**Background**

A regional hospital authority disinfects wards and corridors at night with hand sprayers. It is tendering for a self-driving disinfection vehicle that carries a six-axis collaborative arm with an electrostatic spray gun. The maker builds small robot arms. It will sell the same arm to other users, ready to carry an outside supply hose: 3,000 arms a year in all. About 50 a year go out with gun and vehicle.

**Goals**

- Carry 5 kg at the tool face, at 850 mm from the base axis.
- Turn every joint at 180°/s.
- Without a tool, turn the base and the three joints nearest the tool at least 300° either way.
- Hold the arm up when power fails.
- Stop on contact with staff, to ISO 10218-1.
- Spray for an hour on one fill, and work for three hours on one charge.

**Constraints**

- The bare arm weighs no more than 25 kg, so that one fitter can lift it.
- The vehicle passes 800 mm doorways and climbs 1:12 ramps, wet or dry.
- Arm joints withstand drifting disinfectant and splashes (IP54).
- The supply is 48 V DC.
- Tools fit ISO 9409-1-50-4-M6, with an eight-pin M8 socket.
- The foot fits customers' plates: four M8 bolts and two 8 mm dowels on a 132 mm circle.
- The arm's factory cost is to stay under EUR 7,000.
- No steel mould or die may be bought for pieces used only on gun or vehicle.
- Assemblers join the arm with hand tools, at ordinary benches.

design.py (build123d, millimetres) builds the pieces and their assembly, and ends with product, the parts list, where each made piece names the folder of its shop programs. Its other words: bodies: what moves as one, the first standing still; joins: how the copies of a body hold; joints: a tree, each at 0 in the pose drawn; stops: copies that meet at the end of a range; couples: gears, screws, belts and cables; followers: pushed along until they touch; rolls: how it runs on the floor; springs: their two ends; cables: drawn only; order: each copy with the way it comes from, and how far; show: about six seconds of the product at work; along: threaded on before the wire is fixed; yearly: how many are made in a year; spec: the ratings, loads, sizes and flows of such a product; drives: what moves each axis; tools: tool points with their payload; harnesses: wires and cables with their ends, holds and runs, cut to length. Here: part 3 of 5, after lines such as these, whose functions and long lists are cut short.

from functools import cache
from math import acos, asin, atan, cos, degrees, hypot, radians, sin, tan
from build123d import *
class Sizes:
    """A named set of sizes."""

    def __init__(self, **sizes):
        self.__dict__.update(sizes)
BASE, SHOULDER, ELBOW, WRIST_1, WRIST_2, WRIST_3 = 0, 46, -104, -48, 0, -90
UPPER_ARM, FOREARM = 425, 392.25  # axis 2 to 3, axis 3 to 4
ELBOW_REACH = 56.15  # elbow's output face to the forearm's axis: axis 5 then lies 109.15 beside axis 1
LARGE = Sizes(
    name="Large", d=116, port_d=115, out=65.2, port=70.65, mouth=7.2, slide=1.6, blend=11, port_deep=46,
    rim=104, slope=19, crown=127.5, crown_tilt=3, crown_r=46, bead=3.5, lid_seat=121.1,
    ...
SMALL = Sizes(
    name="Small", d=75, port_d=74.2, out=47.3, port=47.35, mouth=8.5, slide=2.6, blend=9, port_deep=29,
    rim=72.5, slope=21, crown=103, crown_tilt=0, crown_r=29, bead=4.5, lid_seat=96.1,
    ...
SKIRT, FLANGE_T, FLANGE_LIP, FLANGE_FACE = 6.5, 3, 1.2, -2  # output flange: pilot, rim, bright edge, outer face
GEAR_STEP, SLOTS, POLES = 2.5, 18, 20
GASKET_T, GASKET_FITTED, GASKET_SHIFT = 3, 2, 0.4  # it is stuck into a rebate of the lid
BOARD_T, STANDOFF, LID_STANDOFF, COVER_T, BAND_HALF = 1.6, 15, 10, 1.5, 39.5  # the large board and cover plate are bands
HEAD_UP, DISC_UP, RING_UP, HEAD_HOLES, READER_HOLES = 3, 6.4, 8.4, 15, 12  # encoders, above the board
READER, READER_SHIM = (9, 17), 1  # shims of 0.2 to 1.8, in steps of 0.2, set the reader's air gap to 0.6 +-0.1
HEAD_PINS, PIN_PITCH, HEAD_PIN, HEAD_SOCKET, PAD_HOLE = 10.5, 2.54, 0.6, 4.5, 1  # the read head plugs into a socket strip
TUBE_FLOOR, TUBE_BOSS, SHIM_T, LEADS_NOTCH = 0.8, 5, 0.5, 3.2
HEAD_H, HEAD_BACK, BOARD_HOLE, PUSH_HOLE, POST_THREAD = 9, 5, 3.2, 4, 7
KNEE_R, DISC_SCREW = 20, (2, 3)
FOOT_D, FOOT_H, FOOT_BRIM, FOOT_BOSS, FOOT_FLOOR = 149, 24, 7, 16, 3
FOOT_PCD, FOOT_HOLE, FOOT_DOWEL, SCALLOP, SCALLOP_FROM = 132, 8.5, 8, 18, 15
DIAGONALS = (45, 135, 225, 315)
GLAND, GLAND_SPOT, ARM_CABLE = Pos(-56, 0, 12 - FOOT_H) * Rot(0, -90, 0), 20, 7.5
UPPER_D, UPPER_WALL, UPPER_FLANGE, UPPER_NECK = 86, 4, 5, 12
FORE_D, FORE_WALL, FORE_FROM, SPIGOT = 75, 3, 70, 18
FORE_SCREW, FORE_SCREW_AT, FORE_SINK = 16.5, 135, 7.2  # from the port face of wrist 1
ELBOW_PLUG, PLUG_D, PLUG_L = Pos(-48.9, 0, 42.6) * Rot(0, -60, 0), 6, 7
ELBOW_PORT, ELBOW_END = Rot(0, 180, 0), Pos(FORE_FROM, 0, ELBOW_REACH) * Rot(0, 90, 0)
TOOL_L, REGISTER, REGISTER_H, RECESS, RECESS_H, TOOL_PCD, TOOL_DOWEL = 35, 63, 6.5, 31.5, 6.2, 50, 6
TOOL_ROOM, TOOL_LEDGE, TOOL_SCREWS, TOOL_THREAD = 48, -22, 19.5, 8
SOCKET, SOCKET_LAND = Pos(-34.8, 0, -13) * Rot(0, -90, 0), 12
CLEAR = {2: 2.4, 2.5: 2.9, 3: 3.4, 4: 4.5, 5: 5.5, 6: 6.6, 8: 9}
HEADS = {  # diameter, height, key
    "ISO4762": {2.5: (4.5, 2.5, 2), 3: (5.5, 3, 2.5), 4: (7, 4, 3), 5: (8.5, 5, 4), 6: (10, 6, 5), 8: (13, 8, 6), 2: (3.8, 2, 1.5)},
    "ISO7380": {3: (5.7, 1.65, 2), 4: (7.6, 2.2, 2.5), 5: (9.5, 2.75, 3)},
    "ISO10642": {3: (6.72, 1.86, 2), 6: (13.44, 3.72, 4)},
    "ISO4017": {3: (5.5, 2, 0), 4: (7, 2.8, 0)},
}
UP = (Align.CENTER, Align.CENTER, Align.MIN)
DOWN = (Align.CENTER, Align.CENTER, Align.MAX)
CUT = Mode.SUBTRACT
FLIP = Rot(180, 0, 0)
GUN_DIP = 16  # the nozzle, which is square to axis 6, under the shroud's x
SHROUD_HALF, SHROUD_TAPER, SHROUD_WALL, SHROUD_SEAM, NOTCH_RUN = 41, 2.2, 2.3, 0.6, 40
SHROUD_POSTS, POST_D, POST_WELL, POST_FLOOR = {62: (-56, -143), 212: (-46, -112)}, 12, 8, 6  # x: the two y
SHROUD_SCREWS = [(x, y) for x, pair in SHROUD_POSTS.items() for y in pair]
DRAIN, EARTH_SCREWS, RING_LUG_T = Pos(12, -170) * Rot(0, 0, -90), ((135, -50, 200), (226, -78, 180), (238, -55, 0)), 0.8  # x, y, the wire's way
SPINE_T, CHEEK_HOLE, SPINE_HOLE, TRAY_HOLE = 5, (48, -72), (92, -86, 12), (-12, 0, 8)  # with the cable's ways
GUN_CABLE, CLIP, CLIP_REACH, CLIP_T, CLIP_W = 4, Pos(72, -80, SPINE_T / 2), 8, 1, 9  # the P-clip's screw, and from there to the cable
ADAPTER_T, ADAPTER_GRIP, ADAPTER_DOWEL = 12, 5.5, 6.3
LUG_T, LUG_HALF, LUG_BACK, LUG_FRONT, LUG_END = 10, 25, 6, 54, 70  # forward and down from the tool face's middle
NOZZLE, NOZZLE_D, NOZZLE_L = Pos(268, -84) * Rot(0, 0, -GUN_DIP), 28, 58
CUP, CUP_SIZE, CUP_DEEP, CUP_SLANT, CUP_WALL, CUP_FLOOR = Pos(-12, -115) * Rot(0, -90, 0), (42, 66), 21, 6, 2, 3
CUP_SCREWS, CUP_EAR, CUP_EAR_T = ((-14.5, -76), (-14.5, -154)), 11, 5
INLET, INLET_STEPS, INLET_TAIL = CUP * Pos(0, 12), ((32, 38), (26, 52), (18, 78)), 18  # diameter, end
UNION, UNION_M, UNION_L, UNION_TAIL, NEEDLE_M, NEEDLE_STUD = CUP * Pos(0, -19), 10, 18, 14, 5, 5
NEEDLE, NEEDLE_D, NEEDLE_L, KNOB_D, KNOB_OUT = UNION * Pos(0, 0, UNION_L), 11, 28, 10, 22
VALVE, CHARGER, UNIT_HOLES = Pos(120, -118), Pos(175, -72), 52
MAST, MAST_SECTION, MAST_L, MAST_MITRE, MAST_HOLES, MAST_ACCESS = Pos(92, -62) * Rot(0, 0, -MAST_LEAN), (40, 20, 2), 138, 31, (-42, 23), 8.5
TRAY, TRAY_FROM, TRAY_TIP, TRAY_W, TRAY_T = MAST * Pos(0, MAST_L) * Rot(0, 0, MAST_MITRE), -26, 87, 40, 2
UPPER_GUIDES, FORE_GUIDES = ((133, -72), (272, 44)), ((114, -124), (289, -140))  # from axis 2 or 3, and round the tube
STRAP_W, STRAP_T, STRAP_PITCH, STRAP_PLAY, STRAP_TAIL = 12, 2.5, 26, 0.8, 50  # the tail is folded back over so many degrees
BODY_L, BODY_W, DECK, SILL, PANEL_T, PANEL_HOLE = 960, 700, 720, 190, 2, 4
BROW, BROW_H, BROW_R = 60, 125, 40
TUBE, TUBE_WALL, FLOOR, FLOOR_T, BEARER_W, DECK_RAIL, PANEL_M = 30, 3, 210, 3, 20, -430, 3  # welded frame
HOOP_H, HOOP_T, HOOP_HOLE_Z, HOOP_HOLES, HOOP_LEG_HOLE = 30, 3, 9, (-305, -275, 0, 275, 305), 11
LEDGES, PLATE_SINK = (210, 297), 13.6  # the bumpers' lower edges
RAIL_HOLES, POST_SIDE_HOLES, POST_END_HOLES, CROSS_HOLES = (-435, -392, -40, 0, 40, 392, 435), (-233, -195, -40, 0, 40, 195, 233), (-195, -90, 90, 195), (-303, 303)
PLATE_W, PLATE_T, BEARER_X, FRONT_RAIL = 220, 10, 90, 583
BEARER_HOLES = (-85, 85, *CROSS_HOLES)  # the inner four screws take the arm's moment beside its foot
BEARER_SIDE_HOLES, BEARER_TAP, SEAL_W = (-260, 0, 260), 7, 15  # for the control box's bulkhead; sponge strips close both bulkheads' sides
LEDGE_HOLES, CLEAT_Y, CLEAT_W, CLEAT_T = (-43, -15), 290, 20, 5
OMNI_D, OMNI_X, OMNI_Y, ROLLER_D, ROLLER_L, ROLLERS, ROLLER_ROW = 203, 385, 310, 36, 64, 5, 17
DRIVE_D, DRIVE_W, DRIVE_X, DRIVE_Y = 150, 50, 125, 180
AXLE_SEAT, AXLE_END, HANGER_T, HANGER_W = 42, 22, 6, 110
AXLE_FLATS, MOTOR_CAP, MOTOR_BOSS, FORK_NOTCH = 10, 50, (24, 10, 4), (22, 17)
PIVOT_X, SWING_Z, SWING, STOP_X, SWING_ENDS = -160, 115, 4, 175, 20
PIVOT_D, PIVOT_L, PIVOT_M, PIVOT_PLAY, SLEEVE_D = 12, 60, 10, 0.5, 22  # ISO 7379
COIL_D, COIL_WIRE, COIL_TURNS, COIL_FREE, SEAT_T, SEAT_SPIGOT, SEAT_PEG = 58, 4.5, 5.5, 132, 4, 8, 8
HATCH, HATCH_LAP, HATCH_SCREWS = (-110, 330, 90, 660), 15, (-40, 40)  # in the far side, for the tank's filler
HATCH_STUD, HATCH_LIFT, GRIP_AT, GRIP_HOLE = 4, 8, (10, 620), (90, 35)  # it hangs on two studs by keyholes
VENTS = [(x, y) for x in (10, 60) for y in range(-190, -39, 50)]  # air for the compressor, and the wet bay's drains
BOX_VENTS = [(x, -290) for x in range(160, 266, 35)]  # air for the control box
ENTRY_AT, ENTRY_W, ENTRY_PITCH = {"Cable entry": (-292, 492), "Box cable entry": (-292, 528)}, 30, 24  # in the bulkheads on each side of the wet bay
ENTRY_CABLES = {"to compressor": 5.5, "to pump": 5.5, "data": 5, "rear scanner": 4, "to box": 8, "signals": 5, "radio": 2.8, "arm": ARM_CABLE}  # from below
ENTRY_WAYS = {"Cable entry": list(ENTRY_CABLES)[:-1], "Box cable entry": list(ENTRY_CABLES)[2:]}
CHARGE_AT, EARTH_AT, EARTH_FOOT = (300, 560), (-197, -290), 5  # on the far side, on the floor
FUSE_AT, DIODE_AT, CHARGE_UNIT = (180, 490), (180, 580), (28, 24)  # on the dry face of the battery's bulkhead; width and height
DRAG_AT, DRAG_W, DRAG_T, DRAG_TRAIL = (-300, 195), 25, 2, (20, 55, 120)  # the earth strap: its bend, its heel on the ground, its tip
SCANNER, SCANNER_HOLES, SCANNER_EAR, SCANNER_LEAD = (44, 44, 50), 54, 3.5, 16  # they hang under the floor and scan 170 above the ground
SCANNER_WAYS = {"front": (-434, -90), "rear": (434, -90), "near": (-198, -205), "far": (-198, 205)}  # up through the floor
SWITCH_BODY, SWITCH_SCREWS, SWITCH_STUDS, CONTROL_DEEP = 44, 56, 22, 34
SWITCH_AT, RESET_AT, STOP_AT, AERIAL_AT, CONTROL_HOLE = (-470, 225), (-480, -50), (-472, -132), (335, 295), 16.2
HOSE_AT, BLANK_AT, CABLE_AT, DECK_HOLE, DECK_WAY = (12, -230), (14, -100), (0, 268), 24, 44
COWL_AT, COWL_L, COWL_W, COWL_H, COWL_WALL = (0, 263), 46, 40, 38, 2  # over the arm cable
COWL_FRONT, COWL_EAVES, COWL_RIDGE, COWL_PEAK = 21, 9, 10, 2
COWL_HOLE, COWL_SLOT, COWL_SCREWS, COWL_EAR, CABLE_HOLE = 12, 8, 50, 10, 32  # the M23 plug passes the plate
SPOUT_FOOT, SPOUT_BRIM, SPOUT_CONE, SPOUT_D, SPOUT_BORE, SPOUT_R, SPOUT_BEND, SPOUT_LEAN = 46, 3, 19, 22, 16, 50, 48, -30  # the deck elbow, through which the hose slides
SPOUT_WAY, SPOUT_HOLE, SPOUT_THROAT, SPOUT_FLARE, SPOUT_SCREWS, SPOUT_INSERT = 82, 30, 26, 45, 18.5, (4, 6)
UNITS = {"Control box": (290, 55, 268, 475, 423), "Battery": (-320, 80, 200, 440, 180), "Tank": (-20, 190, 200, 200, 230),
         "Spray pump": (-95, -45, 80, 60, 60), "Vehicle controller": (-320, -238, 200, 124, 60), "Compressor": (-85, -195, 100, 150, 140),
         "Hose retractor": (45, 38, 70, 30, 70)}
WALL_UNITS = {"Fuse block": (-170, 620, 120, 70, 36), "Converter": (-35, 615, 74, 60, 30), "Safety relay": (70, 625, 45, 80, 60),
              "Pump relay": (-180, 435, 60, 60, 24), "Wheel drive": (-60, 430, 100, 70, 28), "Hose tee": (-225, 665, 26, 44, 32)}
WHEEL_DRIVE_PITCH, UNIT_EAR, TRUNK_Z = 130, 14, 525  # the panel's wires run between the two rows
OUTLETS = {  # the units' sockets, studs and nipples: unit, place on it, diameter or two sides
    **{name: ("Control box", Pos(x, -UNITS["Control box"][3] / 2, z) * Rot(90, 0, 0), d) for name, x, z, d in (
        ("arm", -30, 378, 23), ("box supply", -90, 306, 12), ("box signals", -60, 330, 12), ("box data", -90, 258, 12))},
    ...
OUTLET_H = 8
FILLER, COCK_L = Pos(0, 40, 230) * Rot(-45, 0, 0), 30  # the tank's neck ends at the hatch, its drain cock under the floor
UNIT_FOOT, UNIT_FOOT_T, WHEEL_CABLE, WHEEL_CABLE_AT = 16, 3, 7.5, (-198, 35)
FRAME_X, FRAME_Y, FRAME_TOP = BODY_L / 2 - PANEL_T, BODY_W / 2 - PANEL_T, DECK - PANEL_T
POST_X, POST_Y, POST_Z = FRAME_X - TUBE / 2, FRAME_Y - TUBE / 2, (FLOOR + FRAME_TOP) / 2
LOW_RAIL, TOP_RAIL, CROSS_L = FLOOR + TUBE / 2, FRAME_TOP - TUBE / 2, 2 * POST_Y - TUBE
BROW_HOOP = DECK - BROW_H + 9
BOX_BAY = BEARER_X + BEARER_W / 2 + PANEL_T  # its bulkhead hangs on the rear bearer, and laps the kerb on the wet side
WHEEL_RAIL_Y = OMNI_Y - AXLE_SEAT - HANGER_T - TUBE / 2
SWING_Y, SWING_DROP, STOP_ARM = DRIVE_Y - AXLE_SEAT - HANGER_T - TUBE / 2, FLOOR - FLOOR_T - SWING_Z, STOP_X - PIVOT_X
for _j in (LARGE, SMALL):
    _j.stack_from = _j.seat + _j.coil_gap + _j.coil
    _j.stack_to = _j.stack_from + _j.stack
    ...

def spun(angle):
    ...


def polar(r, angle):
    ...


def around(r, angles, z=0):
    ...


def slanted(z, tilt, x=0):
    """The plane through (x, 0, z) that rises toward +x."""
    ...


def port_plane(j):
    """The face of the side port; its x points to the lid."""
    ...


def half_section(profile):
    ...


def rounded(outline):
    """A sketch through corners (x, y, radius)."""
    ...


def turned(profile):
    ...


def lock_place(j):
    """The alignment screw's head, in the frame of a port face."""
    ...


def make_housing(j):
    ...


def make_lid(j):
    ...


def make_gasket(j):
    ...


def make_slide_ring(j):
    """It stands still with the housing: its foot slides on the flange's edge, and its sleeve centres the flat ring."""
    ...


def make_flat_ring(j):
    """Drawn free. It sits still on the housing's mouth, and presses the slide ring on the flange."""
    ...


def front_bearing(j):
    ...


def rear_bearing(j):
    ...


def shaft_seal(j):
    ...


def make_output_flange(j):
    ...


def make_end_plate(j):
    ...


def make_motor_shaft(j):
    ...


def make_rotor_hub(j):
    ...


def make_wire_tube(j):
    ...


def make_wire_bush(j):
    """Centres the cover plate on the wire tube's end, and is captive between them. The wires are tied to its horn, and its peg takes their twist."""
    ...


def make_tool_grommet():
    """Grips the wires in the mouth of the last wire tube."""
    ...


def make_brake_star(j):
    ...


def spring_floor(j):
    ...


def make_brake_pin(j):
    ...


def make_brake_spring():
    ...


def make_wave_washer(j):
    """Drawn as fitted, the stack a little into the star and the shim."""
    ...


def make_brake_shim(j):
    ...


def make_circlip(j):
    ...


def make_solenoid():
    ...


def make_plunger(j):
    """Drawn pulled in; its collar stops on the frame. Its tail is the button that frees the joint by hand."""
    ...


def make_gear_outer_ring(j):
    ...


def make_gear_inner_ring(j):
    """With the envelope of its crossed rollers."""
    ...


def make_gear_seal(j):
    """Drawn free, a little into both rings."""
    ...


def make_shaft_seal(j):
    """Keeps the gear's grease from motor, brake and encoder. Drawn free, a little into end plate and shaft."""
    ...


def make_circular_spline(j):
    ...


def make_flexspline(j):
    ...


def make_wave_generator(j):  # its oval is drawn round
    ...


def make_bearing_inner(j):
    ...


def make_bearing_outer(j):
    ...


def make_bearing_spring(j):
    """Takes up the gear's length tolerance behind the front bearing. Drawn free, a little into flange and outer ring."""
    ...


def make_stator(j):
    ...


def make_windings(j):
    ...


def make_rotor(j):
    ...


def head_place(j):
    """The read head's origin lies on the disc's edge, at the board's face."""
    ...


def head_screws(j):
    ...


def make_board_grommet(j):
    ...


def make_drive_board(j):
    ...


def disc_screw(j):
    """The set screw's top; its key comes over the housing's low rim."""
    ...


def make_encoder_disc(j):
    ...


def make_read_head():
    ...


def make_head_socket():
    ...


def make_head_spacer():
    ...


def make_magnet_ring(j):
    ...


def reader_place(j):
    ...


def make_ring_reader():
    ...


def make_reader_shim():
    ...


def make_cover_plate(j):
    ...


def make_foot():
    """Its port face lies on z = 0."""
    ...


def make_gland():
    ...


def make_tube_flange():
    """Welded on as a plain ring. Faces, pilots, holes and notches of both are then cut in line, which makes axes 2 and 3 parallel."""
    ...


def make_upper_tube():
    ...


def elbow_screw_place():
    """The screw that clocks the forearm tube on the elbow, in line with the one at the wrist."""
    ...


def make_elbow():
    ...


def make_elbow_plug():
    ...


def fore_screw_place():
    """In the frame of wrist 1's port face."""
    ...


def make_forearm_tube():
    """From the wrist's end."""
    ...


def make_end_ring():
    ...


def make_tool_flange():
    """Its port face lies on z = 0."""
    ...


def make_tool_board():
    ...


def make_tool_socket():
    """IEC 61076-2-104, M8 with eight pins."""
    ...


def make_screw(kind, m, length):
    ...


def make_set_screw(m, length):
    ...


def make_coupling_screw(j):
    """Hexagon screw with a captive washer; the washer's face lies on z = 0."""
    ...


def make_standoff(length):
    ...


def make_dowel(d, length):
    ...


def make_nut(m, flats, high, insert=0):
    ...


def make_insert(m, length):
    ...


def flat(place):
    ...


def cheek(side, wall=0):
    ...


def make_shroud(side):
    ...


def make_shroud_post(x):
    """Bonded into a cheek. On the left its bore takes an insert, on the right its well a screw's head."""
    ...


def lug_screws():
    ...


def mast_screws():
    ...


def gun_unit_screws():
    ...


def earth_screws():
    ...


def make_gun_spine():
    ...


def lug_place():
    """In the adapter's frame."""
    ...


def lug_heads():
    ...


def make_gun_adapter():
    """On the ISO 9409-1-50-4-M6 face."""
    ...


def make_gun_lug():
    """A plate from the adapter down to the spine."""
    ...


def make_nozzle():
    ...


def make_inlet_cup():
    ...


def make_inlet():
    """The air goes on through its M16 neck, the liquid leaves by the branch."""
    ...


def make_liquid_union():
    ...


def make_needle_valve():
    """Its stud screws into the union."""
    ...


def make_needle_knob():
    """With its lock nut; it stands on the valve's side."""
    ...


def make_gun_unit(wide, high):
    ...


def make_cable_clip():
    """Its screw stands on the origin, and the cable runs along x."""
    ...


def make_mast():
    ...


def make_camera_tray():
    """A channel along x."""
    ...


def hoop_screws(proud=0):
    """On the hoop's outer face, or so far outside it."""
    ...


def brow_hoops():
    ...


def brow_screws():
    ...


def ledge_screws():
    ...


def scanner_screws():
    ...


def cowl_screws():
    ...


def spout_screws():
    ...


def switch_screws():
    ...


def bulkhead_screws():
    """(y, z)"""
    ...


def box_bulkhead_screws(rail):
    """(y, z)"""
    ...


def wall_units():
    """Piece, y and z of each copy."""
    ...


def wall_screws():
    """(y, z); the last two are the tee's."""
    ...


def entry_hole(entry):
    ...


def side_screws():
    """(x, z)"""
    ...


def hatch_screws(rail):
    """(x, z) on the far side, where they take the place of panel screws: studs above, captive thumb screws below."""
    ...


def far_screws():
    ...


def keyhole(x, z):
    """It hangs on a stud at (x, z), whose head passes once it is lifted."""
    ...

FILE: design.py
def centred(middle, size, r):
    (x, y), (wide, high) = middle, size
    return oblong(x - wide / 2, y - high / 2, x + wide / 2, y + high / 2, r, r)


def windows(name):
    """Outlines that are cut out of a flat piece; the far side is seen from outside."""
    x0, z0, x1, z1 = HATCH
    head = HEADS["ISO4762"][8][0]
    return {"Far panel": [oblong(-x1, z0, -x0, z1, 20, 20)], "Drive hanger": [centred((0, DRIVE_D / 2), (AXLE_FLATS + 0.3, 12.3), 3)],
            "Stop lug": [centred((0, 0), (head + 5, head + 2 * polar(STOP_ARM, SWING)[1]), head / 2)],
            **{wall: [centred(at, entry_hole(entry)[::-1], 8)] for wall, (entry, at) in zip(("Bulkhead", "Box bulkhead"), ENTRY_AT.items())},
            "Hatch": [centred(GRIP_AT, GRIP_HOLE, 4)] + [keyhole(*stud) for stud in hatch_screws(TOP_RAIL)]}.get(name, [])


def end_screws(top_rail):
    """(y, z)"""
    return [(y, top_rail) for y in CROSS_HOLES] + [(s * POST_Y, POST_Z + z) for s in (-1, 1) for z in POST_END_HOLES if POST_Z + z < top_rail]


def plate_screws():
    return [(s * BEARER_X, y) for s in (-1, 1) for y in BEARER_HOLES]


def unit_feet(name):
    """(x, y) of a floor unit's four screws, from its middle."""
    _, _, length, width, _ = UNITS[name]
    return [(sx * (length / 2 - 20), sy * (width + UNIT_FOOT) / 2) for sx in (-1, 1) for sy in (-1, 1)]


def floor_screws():
    return [(UNITS[name][0] + x, UNITS[name][1] + y) for name in UNITS for x, y in unit_feet(name)]


def wheel_cable_holes():
    return [(WHEEL_CABLE_AT[0], s * WHEEL_CABLE_AT[1]) for s in (-1, 1)]


def oblong(x0, y0, x1, y1, left=1.5, right=1.5):
    return [(x0, y0, left), (x1, y0, right), (x1, y1, right), (x0, y1, left)]


def sized(places, d):
    return [(x, y, d) for x, y in places]


def sheets():
    """The vehicle's flat pieces: outline, thickness, cut holes and tapped holes (x, y, diameter)."""
    half, end, screw = BODY_L / 2, FRAME_Y - HOOP_T - 0.5, PANEL_HOLE
    ways, bulkhead = [HOSE_AT, BLANK_AT, CABLE_AT], oblong(1 - CROSS_L / 2, FLOOR + 5, CROSS_L / 2 - 1, FRAME_TOP - 1)
    tapered = lambda top, wide, low, narrow: [(-wide / 2, top, 0), (-narrow / 2, low, narrow / 3), (narrow / 2, low, narrow / 3), (wide / 2, top, 0)]
    ledge, lug = oblong(-BROW, -FRAME_Y, -PANEL_T - 0.5, FRAME_Y, BROW_R - PANEL_T), tapered(SWING_DROP, 60, -14, 27)
    return {
        "Side panel": (oblong(-half, SILL, half, FRAME_TOP), PANEL_T, sized(side_screws(), screw), []),
        "Far panel": (oblong(-half, SILL, half, FRAME_TOP), PANEL_T, sized(far_screws() + hatch_screws(LOW_RAIL), screw)
                      + sized(hatch_screws(TOP_RAIL), HATCH_STUD + 1) + sized([CHARGE_AT], CONTROL_HOLE), []),
        "Hatch": (oblong(-HATCH[2] - HATCH_LAP, FLOOR, HATCH_LAP - HATCH[0], FRAME_TOP, 8, 8), PANEL_T, [], sized(hatch_screws(LOW_RAIL), PANEL_M)),
        "Front panel": (oblong(-end, SILL, end, BROW_HOOP - 3), PANEL_T, sized(end_screws(FRONT_RAIL), screw), []),
        "Rear panel": (oblong(-end, SILL, end, FRAME_TOP), PANEL_T, sized(end_screws(TOP_RAIL), screw), []),
        "Bulkhead": (bulkhead, PANEL_T, sized(bulkhead_screws(), screw) + sized(wall_screws(), CLEAR[4]), []),
        "Box bulkhead": (bulkhead, PANEL_T, sized(box_bulkhead_screws(TOP_RAIL) + box_bulkhead_screws(LOW_RAIL), screw), []),
        "Deck": (oblong(-half - BROW, -BODY_W / 2, half, BODY_W / 2, BROW_R), PANEL_T, sized(plate_screws(), CLEAR[6]) + sized(ways, DECK_WAY)
                 + sized([RESET_AT, STOP_AT, AERIAL_AT], CONTROL_HOLE) + sized([SWITCH_AT], SWITCH_BODY + 1) + sized(switch_screws(), CLEAR[4]), []),
        "Ledge": (ledge, PANEL_T, sized(ledge_screws(), screw), []),
        "Ledge cleat": (oblong(HOOP_T - BROW, -CLEAT_W / 2, -7, CLEAT_W / 2, 0, 0), CLEAT_T, [], [(x, 0, PANEL_M) for x in LEDGE_HOLES]),
        "Floor": (oblong(-FRAME_X, -FRAME_Y, FRAME_X, FRAME_Y), FLOOR_T, sized(wheel_cable_holes() + VENTS + BOX_VENTS + [UNITS["Tank"][:2]], DECK_HOLE)
                  + sized(floor_screws(), CLEAR[5]) + [(DRIVE_X, s * SWING_Y, SEAT_PEG) for s in (-1, 1)] + sized(SCANNER_WAYS.values(), TRAY_HOLE[2]),
                  sized(map(flat, scanner_screws()), PANEL_M)),
        "Wheel hanger": (tapered(FLOOR - FLOOR_T, HANGER_W, OMNI_D / 2 - 22, 36), HANGER_T, [(0, OMNI_D / 2, 12.3)], []),
        "Drive hanger": (tapered(SWING_Z + 6, 60, DRIVE_D / 2 - 22, 36), HANGER_T, [], []),
        "Outer pivot lug": (lug, HANGER_T, [(0, 0, PIVOT_D + 0.2)], []), "Inner pivot lug": (lug, HANGER_T, [(0, 0, PIVOT_M + 0.2)], []),
        "Stop lug": (tapered(SWING_DROP, 40, -40, 39), HANGER_T, [], []),
        "Arm plate": (oblong(-PLATE_W / 2, -BODY_W / 2, PLATE_W / 2, BODY_W / 2, 3, 3), PLATE_T, [(*xy, d) for xy, d in zip(ways, (SPOUT_HOLE, DECK_HOLE, CABLE_HOLE))],
                      sized([polar(FOOT_PCD / 2, a) for a in DIAGONALS], 8) + sized(cowl_screws(), PANEL_M)),
    }


def make_sheet(name):
    outline, thick, cut, threads = sheets()[name]
    with BuildPart() as sheet:
        with BuildSketch():
            add(rounded(outline))
            for window in windows(name):
                add(rounded(window), mode=CUT)
            for d in {h[2] for h in cut + threads}:
                with Locations([h[:2] for h in cut + threads if h[2] == d]):
                    Circle(d / 2, mode=CUT)
        extrude(amount=thick)
    return sheet.part


def make_arm_plate():
    with BuildPart() as plate:
        add(make_sheet("Arm plate"))
        with Locations([(x, y, PLATE_T) for x, y in plate_screws()]):
            CounterSinkHole(CLEAR[6] / 2, PLATE_SINK / 2, counter_sink_angle=90)
        with Locations(around(FOOT_PCD / 2, (0, 180))):
            Hole(FOOT_DOWEL / 2)
        with Locations(spout_screws()):
            Hole(CLEAR[3] / 2)
    return plate.part


def roller_places():
    """Two rows, half a pitch apart; z of each lies along the rim."""
    return [spun((k + row / 2) * 360 / ROLLERS - 90) * Pos((OMNI_D - ROLLER_D) / 2, 0, z) * Rot(90, 0, 0)
            for row, z in enumerate((ROLLER_ROW, -ROLLER_ROW)) for k in range(ROLLERS)]


def make_omni_rollers():
    end = (OMNI_D ** 2 / 4 - ROLLER_L ** 2 / 4) ** 0.5 - (OMNI_D - ROLLER_D) / 2
    with BuildPart() as roller:
        with BuildSketch(Plane.XZ):
            with BuildLine():
                Polyline((end, -ROLLER_L / 2), (0, -ROLLER_L / 2), (0, ROLLER_L / 2), (end, ROLLER_L / 2))
                ThreePointArc((end, ROLLER_L / 2), (ROLLER_D / 2, 0), (end, -ROLLER_L / 2))
            make_face()
        revolve(axis=Axis.Z)
    with BuildPart() as rollers:
        with Locations(roller_places()):
            add(roller.part)
    return rollers.part


def make_omni_hub():
    with BuildPart() as hub:
        Cylinder(28, 2 * ROLLER_ROW + 18)
        with Locations((0, 0, ROLLER_ROW), (0, 0, -ROLLER_ROW)):
            Cylinder(OMNI_D / 2 - 4, 14)
        with Locations(roller_places()):
            Box(ROLLER_D + 3, 16, ROLLER_L, mode=CUT)
        for row, z in enumerate((ROLLER_ROW, -ROLLER_ROW)):  # each spoke forks to its two rollers
            with BuildSketch(Plane.XY.offset(z)):
                with PolarLocations(OMNI_D / 2 - 3, ROLLERS, (row + 1) * 180 / ROLLERS - 90):
                    Polygon((0, -FORK_NOTCH[0] / 2), (0, FORK_NOTCH[0] / 2), (-FORK_NOTCH[1], 0), align=None)
            extrude(amount=8, both=True, mode=CUT)
        Hole(8)
        with PolarLocations(19, 6):
            Hole(3.5)
    return hub.part


def make_axle(flats=None):
    """Its shoulder lies on the hanger, and its M12 end goes through; a motor's has flats for its torque."""
    end, cap = -AXLE_SEAT - AXLE_END, MOTOR_CAP if flats else 20
    with BuildPart() as axle:
        revolve(half_section([(0, end), (12, end, 1), (12, -AXLE_SEAT), (24, -AXLE_SEAT), (24, -26.1), (15.95, -26.1),
                              (15.95, 26.1), (cap, 26.1), (cap, 28), (0, 28)]), Axis.Z)
        if flats:
            boss, bore, high = MOTOR_BOSS
            revolve(half_section([(bore, 28), (boss, 28), (boss, 28 + high, 1), (bore, 28 + high, 1)]), Axis.Z)
            with Locations((0, 0, end)), GridLocations(flats + 2, 0, 2, 1):
                Box(2, 12, AXLE_END, align=UP, mode=CUT)
    return axle.part


def make_hub_motor():
    return turned([(16, -26), (40, -26), (44, -24), (DRIVE_D - 28, -24), (DRIVE_D - 28, 24), (44, 24), (40, 26), (16, 26)])


def make_drive_tyre():
    return turned([(DRIVE_D - 28, -DRIVE_W / 2), (DRIVE_D, -DRIVE_W / 2, 5), (DRIVE_D, DRIVE_W / 2, 5), (DRIVE_D - 28, DRIVE_W / 2)])


def outlets_of(name):
    with BuildPart() as outlets:
        for owner, place, size in OUTLETS.values():
            if owner == name:
                with Locations(place):
                    if isinstance(size, tuple):
                        Box(*size, OUTLET_H, align=UP)
                    else:
                        Cylinder(size / 2, OUTLET_H, align=UP)
    return outlets.part


def make_wall_unit(name):
    _, _, wide, high, deep = WALL_UNITS[name]
    with BuildPart() as unit:
        with BuildSketch():
            RectangleRounded(wide + 2 * UNIT_EAR, UNIT_EAR, 3)
            with GridLocations(wide + UNIT_EAR, 0, 2, 1):
                Circle(CLEAR[4] / 2, mode=CUT)
        extrude(amount=UNIT_FOOT_T)
        with BuildSketch():
            RectangleRounded(wide, high, 2)
        extrude(amount=deep)
        add(outlets_of(name))
    return unit.part


def make_floor_unit(name):
    _, _, length, width, height = UNITS[name]
    with BuildPart() as unit:
        with BuildSketch():
            RectangleRounded(length, width, 25 if name == "Tank" else 6)
        extrude(amount=height)
        fillet(unit.edges().group_by(Axis.Z)[-1], 4)
        Box(length - 16, width + 2 * UNIT_FOOT, UNIT_FOOT_T, align=UP)
        with Locations(unit_feet(name)):
            Hole(CLEAR[5] / 2)
        add(outlets_of(name))
        if name == "Tank":
            with Locations(FILLER):
                add(turned([(0, -32), (60, -32), (60, 90), (70, 90), (70, 110, 2), (0, 110)]))
            Cylinder(DECK_HOLE / 2 - 2, COCK_L, align=DOWN)
    return unit.part


def make_control_body(collar, high):
    """Of a button, socket or aerial: a collar on the deck, and an M16 x 1 neck through it."""
    return turned([(0, -CONTROL_DEEP), (13, -CONTROL_DEEP), (13, -10), (16, -10), (16, 0), (collar, 0), (collar, high, 1), (0, high)])


def make_main_switch():
    """Two screws from below take the knob's torque; its leads go on two M6 studs."""
    with BuildPart() as switch:
        revolve(half_section([(0, -CONTROL_DEEP), (SWITCH_BODY, -CONTROL_DEEP, 1), (SWITCH_BODY, 0), (66, 0), (66, 18, 1), (0, 18)]), Axis.Z)
        with GridLocations(0, SWITCH_SCREWS, 1, 2):
            Cylinder(2, 8, align=UP, mode=CUT)
        with Locations((0, 0, -CONTROL_DEEP)), GridLocations(0, SWITCH_STUDS, 1, 2):
            Cylinder(6, OUTLET_H, align=DOWN)
    return switch.part


def make_switch_knob():
    with BuildPart() as knob:
        revolve(half_section([(0, 0), (52, 0), (50, 7), (30, 12), (0, 12)]), Axis.Z)
        with BuildSketch():
            SlotOverall(46, 26)
        extrude(amount=40, taper=11)
    return knob.part


def make_stop_head():
    return turned([(0, 0), (21, 0), (21, 13), (30, 15), (30, 19), (22, 22), (0, 22)])


def make_reset_head():
    return turned([(0, 0), (25, 0), (25, 14, 1), (0, 14)])

def make_aerial():
    with BuildPart() as aerial:
        add(make_control_body(22, 12))
        with Locations(Pos(0, 0, 8) * Rot(0, 23, 0)):
            Cone(3.5, 2.5, 300, align=UP)
    return aerial.part


def make_deck_elbow():
    """A leaning hood on a rounded lip. It is open toward +x, so that the hose can swing with the base and lie down on the plate."""
    lean, (ahead, aside), half = spun(SPOUT_LEAN) * Pos(SPOUT_R, 0) * Rot(-90, 0, 0), polar(SPOUT_R, SPOUT_FLARE), SPOUT_THROAT / 2
    with BuildPart() as opening:
        with BuildSketch(Plane.XY.offset(SPOUT_BRIM)):
            Polygon((0, -half), (ahead, -half - aside), (ahead, half + aside), (0, half), align=None)
        extrude(amount=SPOUT_R)
        with BuildPart(mode=Mode.INTERSECT):
            with Locations(lean):
                Cylinder(SPOUT_R - 1, 4 * SPOUT_R)
            Box(4 * SPOUT_R, 4 * SPOUT_R, SPOUT_CONE, align=UP)
    with BuildPart() as elbow:
        revolve(half_section([(0, 0), (SPOUT_FOOT, 0), (SPOUT_FOOT, SPOUT_INSERT[1] + 0.5, 1), (SPOUT_D - 8, SPOUT_CONE), (0, SPOUT_CONE)]), Axis.Z)
        for d, mode in ((SPOUT_D, Mode.ADD), (SPOUT_BORE, CUT)):
            with BuildSketch():
                Circle(d / 2)
            revolve(axis=Axis(lean), revolution_arc=SPOUT_BEND, mode=mode)
        revolve(half_section([(0, 0), (SPOUT_THROAT + 2, 0), (SPOUT_THROAT, 1), (SPOUT_THROAT, 2), (SPOUT_THROAT + 3, SPOUT_BRIM + 1), (0, SPOUT_CONE)]), Axis.Z, mode=CUT)
        add(opening.part, mode=CUT)
        with GridLocations(0, 2 * SPOUT_SCREWS, 1, 2):
            Cylinder((SPOUT_INSERT[0] + 0.1) / 2, SPOUT_INSERT[1] + 0.5, align=UP, mode=CUT)
    return elbow.part


def make_grommet(bore, panel, hole=DECK_HOLE):
    """Without a bore it is a blank."""
    lip = hole + max(1.2, hole / 8)
    return turned([(bore, -panel - 1.5), (lip - 1, -panel - 1.5), (lip, -panel), (hole, -panel), (hole, 0),
                   (hole + 5, 0), (hole + 5, 2, 0.8), (bore, 2)])


def cowl_hood(wall):
    """A hipped wedge; with a wall, the room inside it."""
    long, wide, low = COWL_L / 2, COWL_W / 2, -2 * wall
    with BuildPart() as hood:
        for plane, mode, outline in (
                (Plane.YZ, Mode.ADD, [(-long, low), (long, low), (long, COWL_EAVES), (COWL_PEAK, COWL_H), (-long, COWL_FRONT)]),
                (Plane.XZ, Mode.INTERSECT, [(-wide, low), (wide, low), (wide, COWL_EAVES), (COWL_RIDGE / 2, COWL_H + 1), (-COWL_RIDGE / 2, COWL_H + 1), (-wide, COWL_EAVES)])):
            with BuildSketch(plane):
                Polygon(*outline, align=None)
                if wall:
                    offset(amount=-wall)
            extrude(amount=COWL_L, both=True, mode=mode)
        if not wall:
            fillet(hood.edges().filter_by(lambda edge: edge.center().Z > 0), 1.5)
    return hood.part


def cowl_way():
    """In the cowl's front, in line with the foot's gland."""
    return Pos(0, -COWL_L / 2, FOOT_H + GLAND.position.Z) * Rot(90, 0, 0)


def cowl_slot():
    """The grommet's hole, open downward: the cowl lifts off the cable."""
    with BuildPart() as slot:
        with BuildSketch(Plane(cowl_way()).offset(-2 * COWL_WALL)):
            Circle(COWL_HOLE / 2)
            Rectangle(COWL_SLOT, cowl_way().position.Z, align=(Align.CENTER, Align.MAX))
        extrude(amount=3 * COWL_WALL)
    return slot.part


def make_cable_cowl():
    with BuildPart() as cowl:
        with BuildSketch():
            SlotCenterToCenter(COWL_SCREWS, COWL_EAR)
            with GridLocations(COWL_SCREWS, 0, 2, 1):
                Circle(CLEAR[PANEL_M] / 2, mode=CUT)
        extrude(amount=COWL_WALL)
        add(cowl_hood(0))
        add(cowl_hood(COWL_WALL), mode=CUT)
        add(cowl_slot(), mode=CUT)
    return cowl.part


def entry_way(entry, name):
    ways = ENTRY_WAYS[entry]
    return (ways.index(name) - (len(ways) - 1) / 2) * ENTRY_PITCH


def make_cable_entry(entry):
    wide, high = entry_hole(entry)
    with BuildPart() as plate:
        for z, thick, lip in ((0, 3, 4), (-PANEL_T, PANEL_T, 0), (-PANEL_T - 1.5, 1.5, 1.2)):
            with BuildSketch(Plane.XY.offset(z)):
                RectangleRounded(wide + 2 * lip, high + 2 * lip, 8 + lip)
            extrude(amount=thick)
        for name in ENTRY_WAYS[entry]:
            with Locations((entry_way(entry, name), 0)):
                Hole(ENTRY_CABLES[name] / 2)
    return plate.part


def make_bulkhead_seal():
    """Stuck on a side panel, between the long rails. Drawn free, a little into the bulkhead's edge."""
    with BuildPart() as seal:
        Box(SEAL_W, TOP_RAIL - LOW_RAIL - TUBE, TUBE + 1.5, align=DOWN)
    return seal.part


def make_hatch_grip():
    wide, high = (size - 0.2 for size in GRIP_HOLE)
    with BuildPart() as grip:
        for z, thick, lip in ((0, 1.5, 5), (-16, 16, 0), (-PANEL_T - 1.1, 1, 0.5)):
            with BuildSketch(Plane.XY.offset(z)):
                RectangleRounded(wide + 2 * lip, high + 2 * lip, 4 + lip)
            extrude(amount=thick)
        with BuildSketch(Plane.XY.offset(1.5)):
            RectangleRounded(wide - 2, high - 2, 3)
        extrude(amount=-16.5, mode=CUT)
    return grip.part


def make_scanner():
    """Its head looks out under the skirt."""
    deep, wide, high = SCANNER
    with BuildPart() as scanner:
        with BuildSketch():
            RectangleRounded(SCANNER_HOLES + 10, wide / 2, 5)
        extrude(amount=SCANNER_EAR)
        with BuildSketch():
            RectangleRounded(deep, wide, 5)
        extrude(amount=high / 2)
        Cylinder(wide / 2 - 2, high, align=UP)
        with GridLocations(SCANNER_HOLES, 0, 2, 1):
            Hole(CLEAR[PANEL_M] / 2)
    return scanner.part


def make_drag_strap():
    """From its eye under a stud's flange down to the ground, on which its tip trails."""
    (bend, heel, tip), top, low = DRAG_TRAIL, -DRAG_T / 2, FLOOR_T + EARTH_FOOT - FLOOR + DRAG_T / 2
    with BuildPart() as strap:
        with BuildLine(Plane.XZ) as way:
            FilletPolyline((-DRAG_W / 2, top), (bend, top), (heel, low), (tip, low), radius=12)
        with BuildSketch(Plane.YZ.offset(-DRAG_W / 2)), Locations((0, top)):
            Rectangle(DRAG_W, DRAG_T)
        sweep(path=way.line)
        Hole(CLEAR[5] / 2)
    return strap.part


def make_earth_stud():
    return turned([(0, 0), (14, 0), (14, EARTH_FOOT), (5, EARTH_FOOT), (5, EARTH_FOOT + 10, 0.5), (0, EARTH_FOOT + 10)])


# ---------------------------------------------------------------- where everything stands
PORT_L, PORT_S = Location(port_plane(LARGE)), Location(port_plane(SMALL))
FOOT = Pos(0, 0, DECK + PLATE_T + FOOT_H) * spun(-90)
HOME_1 = FOOT * spun(90 + BASE)
HOME_2 = HOME_1 * PORT_L * spun(SHOULDER)
HOME_3 = HOME_2 * Pos(UPPER_ARM, 0, 0) * spun(180)
FORE = HOME_3 * spun(180 + ELBOW) * FLIP
HOME_4 = FORE * Pos(FOREARM, 0, ELBOW_REACH - SMALL.out) * spun(180)
HOME_5 = HOME_4 * spun(-WRIST_1) * PORT_S.inverse()
HOME_6 = HOME_5 * spun(WRIST_2 - 90) * PORT_S.inverse()
TOOL = HOME_6 * spun(WRIST_3)
ADAPTER = TOOL * Pos(0, 0, -TOOL_L) * FLIP
GUN = ADAPTER * Location(Plane((0, 0, 0), x_dir=(0, 1, 0), z_dir=(-1, 0, 0))) * spun(GUN_DIP)
BESIDE_SPINE = Pos(0, 0, -(SPINE_T + MAST_SECTION[1]) / 2) * Rot(-90, 0, 0)
ON_TRAY = GUN * TRAY * BESIDE_SPINE
ON_CHEEK = GUN * Location(cheek(1)) * Pos(*CHEEK_HOLE)
# home: the housing's place; face: the output flange's; case, output: the links that these belong to
AXES = [
    Sizes(name="base", k=0, j=LARGE, home=HOME_1, face=FOOT, case="turret", output="vehicle"),
    Sizes(name="shoulder", k=1, j=LARGE, home=HOME_2, face=HOME_1 * PORT_L, case="upper arm", output="turret"),
    Sizes(name="elbow", k=2, j=LARGE, home=HOME_3, face=FORE * ELBOW_PORT, case="upper arm", output="forearm"),
    Sizes(name="wrist 1", k=3, j=SMALL, home=HOME_4, face=HOME_5 * PORT_S, case="forearm", output="wrist"),
    Sizes(name="wrist 2", k=4, j=SMALL, home=HOME_5, face=HOME_6 * PORT_S, case="wrist", output="hand"),
    Sizes(name="wrist 3", k=5, j=SMALL, home=HOME_6, face=TOOL, case="hand", output="tool"),
]
OMNI_WHEELS = [Pos(x, s * OMNI_Y, OMNI_D / 2) * spun(90 + 90 * s) * Rot(90, 0, 0) for s in (-1, 1) for x in (-OMNI_X, OMNI_X)]
DRIVE_WHEELS = [Pos(DRIVE_X, s * DRIVE_Y, DRIVE_D / 2) * spun(90 + 90 * s) * Rot(90, 0, 0) for s in (-1, 1)]
BUMPERS = [spun(a) * Pos(-FRAME_X, 0, z) for a in (0, 180) for z in LEDGES]


def in_housing(j):
    """Where the pieces of a joint lie in its housing."""
    here, brake = [Pos()], [j.brake_at]
    bearings = [Pos(0, 0, front_bearing(j)), Pos(0, 0, rear_bearing(j))]
    return {
        **dict.fromkeys(("housing", "lid", "end plate", "motor shaft", "rotor hub", "gear outer ring", "gear seal", "flexspline",
                         "wave generator", "stator", "windings", "rotor", "slide ring", "flat ring"), here),
        "gasket": [Location(slanted(j.rim, j.slope)) * Pos(GASKET_SHIFT, 0)], "shaft seal": [Pos(0, 0, shaft_seal(j))],
        "gear screw": [p * FLIP for p in around(j.gear_pcd / 2, j.gear_clock, j.race + GEAR_STEP)],
        "bearing inner ring": bearings, "bearing outer ring": bearings,
        "brake star": [Pos(0, 0, j.star) * spun(j.brake_at + 180 / j.spokes)],
        "wave washer": [Pos(0, 0, j.star + j.star_t + k * j.wave_t) for k in range(j.waves)],
        "brake shim": [Pos(0, 0, j.clip - SHIM_T)], "circlip": [Pos(0, 0, j.clip)],
        "brake pin": around(j.pin_r, brake), "brake spring": around(j.pin_r, brake, spring_floor(j)),
        "solenoid": around(j.solenoid_r, brake, j.parts), "plunger": around(j.solenoid_r, brake, j.parts),
        "drive board": [Pos(0, 0, j.board)], "board grommet": [Pos(j.notch_r, 0, j.board)], "board standoff": around(j.post_r, j.posts, j.parts),
        "encoder disc": [Pos(0, 0, j.parts)], "disc screw": [Pos(0, 0, j.parts) * disc_screw(j)], "magnet ring": [Pos(0, 0, j.parts)],
        "read head": [head_place(j)], "head socket": [head_place(j) * Pos(HEAD_PINS, 0)],
        "head spacer": head_screws(j), "head screw": [p * Pos(0, 0, HEAD_UP + HEAD_H) for p in head_screws(j)],
        "cover plate": [Pos(0, 0, j.cover)], "wire bush": [Pos(0, 0, j.cover)], "ring reader": [reader_place(j)], "reader shim": [reader_place(j)],
        "reader screw": [reader_place(j) * Pos(0, s * READER_HOLES / 2, READER_SHIM + COVER_T) for s in (-1, 1)],
        "lid standoff": around(j.post_r, j.posts, j.cover + COVER_T), "lid screw": around(j.post_r, j.posts, j.lid_seat),
    }


def on_output(j):
    """Where the pieces lie that turn with its output flange."""
    return {
        **dict.fromkeys(("output flange", "bearing spring", "wire tube", "circular spline", "gear inner ring"), [Pos()]),
        "flange screw": [p * FLIP for p in around(j.spline_pcd / 2, j.spline_clock, j.spline_head)],
        "coupling screw": around(j.pcd / 2, j.clock, FLANGE_T), "alignment screw": [lock_place(j)],
    }


def places(piece, j=None):
    """Of that piece in all joints of one size, or in all six."""
    return [frame * p for a in AXES if j in (None, a.j) for frame, table in ((a.home, in_housing(a.j)), (a.face, on_output(a.j)))
            for p in table.get(piece, ())]


def at_forearm(piece):
    """The forearm ends in the same coupling as a small joint."""
    return [HOME_4 * PORT_S * p for p in {**in_housing(SMALL), **on_output(SMALL)}[piece]]


def copies(piece, where):
    return [place * piece for place in where]


def on_deck(at, up=0):
    return Pos(*at, DECK + up)


def guide_places(link, height, guides):
    """The z of each looks back along the tube, toward the base."""
    return [link * Pos(x, 0, height) * Rot(0, -90, 0) * spun(angle) for x, angle in guides]


def strap_places(tube):
    return [guide * Pos(0, 0, s * STRAP_PITCH / 2) for guide in GUIDES[tube] for s in (1, -1)]


def post_places(x):
    """Two in the right half, two in the left."""
    return [GUN * Pos(x, y) * turn * Pos(0, 0, SPINE_T / 2) for turn in (Rot(), FLIP) for y in SHROUD_POSTS[x]]


GUIDES = {UPPER_D: guide_places(HOME_2, LARGE.out, UPPER_GUIDES), FORE_D: guide_places(FORE, ELBOW_REACH, FORE_GUIDES)}
SPOUT = on_deck(HOSE_AT, PLATE_T) * spun(SPOUT_WAY)
SIDES = [spun(a) * Pos(0, -FRAME_Y, 0) * Rot(90, 0, 0) for a in (0, 180)]
FRONT, REAR = [spun(a) * Pos(0, -FRAME_X, 0) * Rot(90, 0, 0) for a in (-90, 90)]
BULKHEAD, BOX_BULKHEAD = [Pos(x, 0) * spun(90) * Rot(90, 0, 0) for x in (PIVOT_X + TUBE / 2, BOX_BAY - PANEL_T)]
ENTRIES = {entry: wall * Pos(*at) * spun(90) * turn for (entry, at), wall, turn in zip(ENTRY_AT.items(), (BULKHEAD, BOX_BULKHEAD), (Pos(0, 0, PANEL_T), FLIP))}
UNIT_PLACES = {**{name: [Pos(x, y, FLOOR)] for name, (x, y, *_) in UNITS.items()},
               **{name: [BULKHEAD * Pos(y, z) * (Pos(0, 0, PANEL_T) if name == "Hose tee" else Rot(0, 180, 0)) for piece, y, z in wall_units() if piece == name]
                  for name in WALL_UNITS}}
# The head's face and the nut's of each screw through the battery's bulkhead
WALL_SCREWS = [(BULKHEAD * Pos(*at, head), BULKHEAD * Pos(*at, head - PANEL_T - UNIT_FOOT_T) * FLIP)
               for pairs, head in ((wall_screws()[:-2], PANEL_T), (wall_screws()[-2:], PANEL_T + UNIT_FOOT_T)) for at in pairs]
BULKHEAD_SEALS = [side * Pos(s * (wall.position.X + PANEL_T / 2), POST_Z) for side, s in zip(SIDES, (1, -1)) for wall in (BULKHEAD, BOX_BULKHEAD)]
CHARGE_SOCKET, CHARGE_FUSE, CHARGE_DIODE = SIDES[1] * Pos(*CHARGE_AT, PANEL_T), BULKHEAD * Pos(*FUSE_AT) * FLIP, BULKHEAD * Pos(*DIODE_AT) * FLIP
EARTH_STUD, DRAG_STUD = Pos(*EARTH_AT, FLOOR), Pos(*DRAG_AT, FLOOR - FLOOR_T) * FLIP
PANELS = [(SIDES[0], side_screws()), (SIDES[1], far_screws()), (FRONT, end_screws(FRONT_RAIL)), (REAR, end_screws(TOP_RAIL)), (BULKHEAD, bulkhead_screws()),
          (BOX_BULKHEAD, box_bulkhead_screws(TOP_RAIL)), (BOX_BULKHEAD * Pos(0, 0, PANEL_T) * Rot(0, 180, 0), box_bulkhead_screws(LOW_RAIL))]
CROSS_RAILS = [spun(a) * Pos(-POST_X, 0, z) * Rot(90, 0, 0) for a, top in ((0, FRONT_RAIL), (180, TOP_RAIL)) for z in (LOW_RAIL, top)]
CROSS_RAILS.append(Pos(DECK_RAIL, 0, TOP_RAIL) * Rot(90, 0, 0))  # under the buttons
# over the swing arms' pivots and springs, where they are also the wet bay's kerbs, and along the bulkhead's top
CROSS_RAILS += [Pos(x, 0, z) * spun(a) * Rot(90, 0, 0) for x, z, a in ((PIVOT_X, LOW_RAIL, 180), (BOX_BAY + TUBE / 2, LOW_RAIL, 0), (PIVOT_X, TOP_RAIL, 180))]
# under the floor, from each end rail to its kerb; the omni wheels' hangers are welded along them
WHEEL_RAILS = [Pos(sx * (FRAME_X + BOX_BAY) / 2, sy * WHEEL_RAIL_Y, FLOOR - FLOOR_T - TUBE / 2) * Rot(0, 90, 0) for sy in (-1, 1) for sx in (-1, 1)]
SHELVES = [p * Pos(0, 0, HOOP_H) for p in BUMPERS] + [brow_hoops()[0] * FLIP]  # the ledges' seats on hoops 1 to 5
LEDGE_SCREWS = [p * Pos(*xy, PANEL_T) for p in SHELVES for xy in ledge_screws()]
SKIN_SCREWS = brow_screws() + [p * screw for p in BUMPERS for screw in hoop_screws(PANEL_T)]
COWL_WAY = on_deck(COWL_AT, PLATE_T) * cowl_way()


def on_swing_arms(x, out=0):
    """On the middle line of each swing arm, or so far outside it; z points outward."""
    return [Pos(x, s * SWING_Y, SWING_Z) * spun(90 + 90 * s) * Rot(90, 0, 0) * Pos(0, 0, out) for s in (-1, 1)]


def over_axles(up):
    return [Pos(DRIVE_X, s * SWING_Y, SWING_Z + TUBE / 2 + up) for s in (-1, 1)]


if __name__ == "__main__":
    assembly = Compound(children=[
        *copies(make_housing(LARGE), places("housing", LARGE)),  # Large housing
        *copies(make_lid(LARGE), places("lid", LARGE)),  # Large lid
        *copies(make_gasket(LARGE), places("gasket", LARGE)),  # Large gasket
        *copies(make_output_flange(LARGE), places("output flange", LARGE)),  # Large output flange
        *copies(make_end_plate(LARGE), places("end plate", LARGE)),  # Large end plate
        *copies(make_motor_shaft(LARGE), places("motor shaft", LARGE)),  # Large motor shaft
        *copies(make_rotor_hub(LARGE), places("rotor hub", LARGE)),  # Large rotor hub
        *copies(make_wire_tube(LARGE), places("wire tube", LARGE)),  # Large wire tube
        *copies(make_wire_bush(LARGE), places("wire bush", LARGE)),  # Large wire bush
        *copies(make_brake_star(LARGE), places("brake star", LARGE)),  # Large brake star
        *copies(make_brake_pin(LARGE), places("brake pin", LARGE)),  # Large brake pin
        *copies(make_drive_board(LARGE), places("drive board", LARGE)),  # Large drive board
        *copies(make_board_grommet(LARGE), places("board grommet", LARGE)),  # Large board grommet
        *copies(make_cover_plate(LARGE), places("cover plate", LARGE)),  # Large cover plate
        *copies(make_gear_outer_ring(LARGE), places("gear outer ring", LARGE)),  # Large gear outer ring
        *copies(make_gear_inner_ring(LARGE), places("gear inner ring", LARGE)),  # Large gear inner ring
        *copies(make_gear_seal(LARGE), places("gear seal", LARGE)),  # Large gear seal
        *copies(make_circular_spline(LARGE), places("circular spline", LARGE)),  # Large circular spline
        *copies(make_flexspline(LARGE), places("flexspline", LARGE)),  # Large flexspline
        *copies(make_wave_generator(LARGE), places("wave generator", LARGE)),  # Large wave generator
        *copies(make_stator(LARGE), places("stator", LARGE)),  # Large stator
        *copies(make_windings(LARGE), places("windings", LARGE)),  # Large windings
        *copies(make_rotor(LARGE), places("rotor", LARGE)),  # Large rotor
        *copies(make_wave_washer(LARGE), places("wave washer", LARGE)),  # Large wave washer
        *copies(make_bearing_spring(LARGE), places("bearing spring", LARGE)),  # Large bearing spring
        *copies(make_circlip(LARGE), places("circlip", LARGE)),  # Large circlip
        *copies(make_brake_shim(LARGE), places("brake shim", LARGE)),  # Large brake shim
        *copies(make_shaft_seal(LARGE), places("shaft seal", LARGE)),  # Large shaft seal
        *copies(make_read_head(), places("read head", LARGE)),  # Large read head
        *copies(make_ring_reader(), places("ring reader", LARGE)),  # Large ring reader
        *copies(make_plunger(LARGE), places("plunger", LARGE)),  # Large plunger
        *copies(make_encoder_disc(LARGE), places("encoder disc", LARGE)),  # Large encoder disc
        *copies(make_magnet_ring(LARGE), places("magnet ring", LARGE)),  # Large magnet ring
        *copies(make_slide_ring(LARGE), places("slide ring", LARGE)),  # Large slide ring
        *copies(make_flat_ring(LARGE), places("flat ring", LARGE)),  # Large flat ring
        *copies(make_coupling_screw(LARGE), places("coupling screw", LARGE)),  # Large coupling screw
        *copies(make_bearing_inner(LARGE), places("bearing inner ring", LARGE)),  # Large bearing inner ring
        *copies(make_bearing_outer(LARGE), places("bearing outer ring", LARGE)),  # Large bearing outer ring
        *copies(make_screw("ISO4762", LARGE.m, LARGE.gear_length), places("gear screw", LARGE)),  # Large gear screw
        *copies(make_screw("ISO4762", LARGE.m, LARGE.spline_length), places("flange screw", LARGE)),  # Large flange screw
        *copies(make_screw("ISO10642", 3, LARGE.lock_length), places("alignment screw", LARGE) + [h * PORT_L * lock_place(LARGE) for h in (HOME_2, HOME_3)]),  # Large alignment screw
        *copies(make_housing(SMALL), places("housing", SMALL)),  # Small housing
        *copies(make_lid(SMALL), places("lid", SMALL)),  # Small lid
        *copies(make_gasket(SMALL), places("gasket", SMALL)),  # Small gasket
        *copies(make_output_flange(SMALL), places("output flange", SMALL)),  # Small output flange
        *copies(make_end_plate(SMALL), places("end plate", SMALL)),  # Small end plate
        *copies(make_motor_shaft(SMALL), places("motor shaft", SMALL)),  # Small motor shaft
        *copies(make_rotor_hub(SMALL), places("rotor hub", SMALL)),  # Small rotor hub
        *copies(make_wire_tube(SMALL), places("wire tube", SMALL)),  # Small wire tube
        *copies(make_wire_bush(SMALL), places("wire bush", SMALL)),  # Small wire bush
        *copies(make_brake_star(SMALL), places("brake star", SMALL)),  # Small brake star
        *copies(make_brake_pin(SMALL), places("brake pin", SMALL)),  # Small brake pin
        *copies(make_drive_board(SMALL), places("drive board", SMALL)),  # Small drive board
        *copies(make_board_grommet(SMALL), places("board grommet", SMALL)),  # Small board grommet
        *copies(make_cover_plate(SMALL), places("cover plate", SMALL)),  # Small cover plate
        *copies(make_gear_outer_ring(SMALL), places("gear outer ring", SMALL)),  # Small gear outer ring
        *copies(make_gear_inner_ring(SMALL), places("gear inner ring", SMALL)),  # Small gear inner ring
        *copies(make_gear_seal(SMALL), places("gear seal", SMALL)),  # Small gear seal
        *copies(make_circular_spline(SMALL), places("circular spline", SMALL)),  # Small circular spline
        *copies(make_flexspline(SMALL), places("flexspline", SMALL)),  # Small flexspline
        *copies(make_wave_generator(SMALL), places("wave generator", SMALL)),  # Small wave generator
        *copies(make_stator(SMALL), places("stator", SMALL)),  # Small stator
        *copies(make_windings(SMALL), places("windings", SMALL)),  # Small windings
        *copies(make_rotor(SMALL), places("rotor", SMALL)),  # Small rotor
        *copies(make_wave_washer(SMALL), places("wave washer", SMALL)),  # Small wave washer
        *copies(make_bearing_spring(SMALL), places("bearing spring", SMALL)),  # Small bearing spring
        *copies(make_circlip(SMALL), places("circlip", SMALL)),  # Small circlip
        *copies(make_brake_shim(SMALL), places("brake shim", SMALL)),  # Small brake shim
        *copies(make_shaft_seal(SMALL), places("shaft seal", SMALL)),  # Small shaft seal
        *copies(make_read_head(), places("read head", SMALL)),  # Small read head
        *copies(make_ring_reader(), places("ring reader", SMALL)),  # Small ring reader
        *copies(make_plunger(SMALL), places("plunger", SMALL)),  # Small plunger
        *copies(make_encoder_disc(SMALL), places("encoder disc", SMALL)),  # Small encoder disc
        *copies(make_magnet_ring(SMALL), places("magnet ring", SMALL)),  # Small magnet ring
        *copies(make_slide_ring(SMALL), places("slide ring", SMALL) + at_forearm("slide ring")),  # Small slide ring
        *copies(make_flat_ring(SMALL), places("flat ring", SMALL) + at_forearm("flat ring")),  # Small flat ring
        *copies(make_coupling_screw(SMALL), places("coupling screw", SMALL) + at_forearm("coupling screw")),  # Small coupling screw
        *copies(make_bearing_inner(SMALL), places("bearing inner ring", SMALL)),  # Small bearing inner ring
        *copies(make_bearing_outer(SMALL), places("bearing outer ring", SMALL)),  # Small bearing outer ring
        *copies(make_screw("ISO4762", SMALL.m, SMALL.gear_length), places("gear screw", SMALL)),  # Small gear screw
        *copies(make_screw("ISO4762", SMALL.m, SMALL.spline_length), places("flange screw", SMALL)),  # Small flange screw
        *copies(make_screw("ISO10642", 3, SMALL.lock_length), places("alignment screw", SMALL) + at_forearm("alignment screw")),  # Small alignment screw
        *copies(make_standoff(STANDOFF), places("board standoff")),  # Board standoff
        *copies(make_standoff(LID_STANDOFF), places("lid standoff")),  # Lid standoff
        *copies(make_screw("ISO7380", 3, 10), places("lid screw")),  # Lid screw
        *copies(make_brake_spring(), places("brake spring")),  # Brake spring
        *copies(make_solenoid(), places("solenoid")),  # Solenoid
        *copies(make_set_screw(*DISC_SCREW), places("disc screw")),  # Disc screw
        *copies(make_head_socket(), places("head socket")),  # Head socket
        *copies(make_head_spacer(), places("head spacer")),  # Head spacer
        *copies(make_screw("ISO4762", 2.5, 12), places("head screw")),  # Head screw
        *copies(make_reader_shim(), places("reader shim")),  # Reader shim
        *copies(make_screw("ISO4762", 2, 5), places("reader screw")),  # Reader screw
        FOOT * make_foot(),  # Foot-1
        FOOT * GLAND * make_gland(),  # Cable gland-1
        *copies(make_screw("ISO4762", 8, 25), [FOOT * p for p in around(FOOT_PCD / 2, DIAGONALS, FOOT_BOSS - FOOT_H)]),  # Foot bolt
        *copies(make_dowel(FOOT_DOWEL, 16), around(FOOT_PCD / 2, (0, 180), DECK)),  # Foot dowel
        *copies(make_tube_flange(), [HOME_2 * PORT_L, HOME_3 * PORT_L]),  # Tube flange
        HOME_2 * PORT_L * make_upper_tube(),  # Upper tube-1
        *copies(make_screw("ISO4762", 4, 12), [h * PORT_L * p for h in (HOME_2, HOME_3) for p in around(LARGE.pcd / 2, LARGE.clock, UPPER_FLANGE)]),  # Tube screw
        FORE * make_elbow(),  # Elbow-1
        FORE * ELBOW_PLUG * make_elbow_plug(),  # Elbow plug-1
        HOME_4 * PORT_S * Pos(0, 0, SMALL.mouth + 1.5) * spun(FORE_SCREW_AT) * make_forearm_tube(),  # Forearm tube-1
        HOME_4 * PORT_S * make_end_ring(),  # Forearm end ring-1
        *copies(make_screw("ISO10642", 3, 8), [HOME_4 * PORT_S * fore_screw_place(), FORE * elbow_screw_place()]),  # Forearm screw
        TOOL * make_tool_flange(),  # Tool flange-1
        TOOL * Pos(0, 0, -SKIRT) * make_tool_grommet(),  # Tool grommet-1
        TOOL * Pos(0, 0, TOOL_LEDGE) * make_tool_board(),  # Tool board-1
        *copies(make_screw("ISO7380", 3, 6), [TOOL * p for p in around(TOOL_SCREWS, (90, 270), TOOL_LEDGE + BOARD_T)]),  # Tool board screw
        TOOL * SOCKET * make_tool_socket(),  # Tool socket-1
        ADAPTER * make_gun_adapter(),  # Gun adapter-1
        ADAPTER * Pos(-TOOL_PCD / 2, 0, -RECESS_H) * make_dowel(TOOL_DOWEL, 12),  # Tool dowel-1
        *copies(make_screw("ISO4762", 6, 12), [ADAPTER * p for p in around(TOOL_PCD / 2, DIAGONALS, ADAPTER_GRIP)]),  # Adapter screw
        ADAPTER * lug_place() * make_gun_lug(),  # Gun lug-1
        *copies(make_screw("ISO4762", 4, 16), [ADAPTER * p for p in lug_heads()] + [GUN * p * Pos(0, 0, SPINE_T / 2 + LUG_T) for p in lug_screws()]),  # Lug screw
        GUN * Pos(0, 0, -SPINE_T / 2) * make_gun_spine(),  # Gun spine-1
        GUN * NOZZLE * make_nozzle(),  # Nozzle-1
        GUN * CUP * make_inlet_cup(),  # Inlet cup-1
        *copies(make_screw("ISO4762", 4, 10), [GUN * Pos(x, y, -SPINE_T / 2 - CUP_EAR_T) * FLIP for x, y in CUP_SCREWS]),  # Cup screw
        GUN * INLET * make_inlet(),  # Hose inlet-1
        GUN * UNION * make_liquid_union(),  # Liquid union-1
        GUN * UNION * Pos(0, 0, -CUP_FLOOR) * FLIP * make_nut(UNION_M, 13, 3),  # Union nut-1
        GUN * NEEDLE * make_needle_valve(),  # Needle valve-1
        GUN * NEEDLE * Pos(0, 0, NEEDLE_L / 2) * Rot(0, -90, 0) * make_needle_knob(),  # Needle knob-1
        GUN * VALVE * Pos(0, 0, SPINE_T / 2) * make_gun_unit(24, 24),  # Spray valve-1
        GUN * CHARGER * Pos(0, 0, SPINE_T / 2) * make_gun_unit(28, 18),  # Charger-1
        *copies(make_screw("ISO4762", 4, 8), [GUN * p * Pos(0, 0, SPINE_T / 2 + 3) for p in gun_unit_screws()]),  # Gun screw
        *copies(make_screw("ISO4762", 4, 6), [GUN * p * Pos(0, 0, RING_LUG_T) for p in earth_screws()]),  # Earth screw
        GUN * CLIP * make_cable_clip(),  # Cable clip-1

        GUN * CLIP * Pos(0, 0, 2 * CLIP_T) * make_screw("ISO4762", 4, 6),  # Clip screw-1
        GUN * make_shroud(1),  # Right shroud-1
        ON_CHEEK * make_grommet(GUN_CABLE, SHROUD_WALL, TRAY_HOLE[2]),  # Cheek grommet-1
        GUN * make_shroud(-1),  # Left shroud-1
        *copies(make_shroud_post(min(SHROUD_POSTS)), post_places(min(SHROUD_POSTS))),  # Long shroud post
        *copies(make_shroud_post(max(SHROUD_POSTS)), post_places(max(SHROUD_POSTS))),  # Short shroud post
        *copies(make_insert(4, POST_FLOOR), [GUN * Pos(x, y, -SPINE_T / 2) for x, y in SHROUD_SCREWS]),  # Shroud insert
        *copies(make_screw("ISO4762", 4, 16), [GUN * Pos(x, y, SPINE_T / 2 + POST_FLOOR) for x, y in SHROUD_SCREWS]),  # Shroud screw
        GUN * MAST * BESIDE_SPINE * make_mast(),  # Mast-1
        *copies(make_screw("ISO7380", 4, 8), [GUN * p * FLIP * Pos(0, 0, SPINE_T / 2 + MAST_SECTION[2]) for p in mast_screws()]),  # Mast screw
        ON_TRAY * make_camera_tray(),  # Camera tray-1
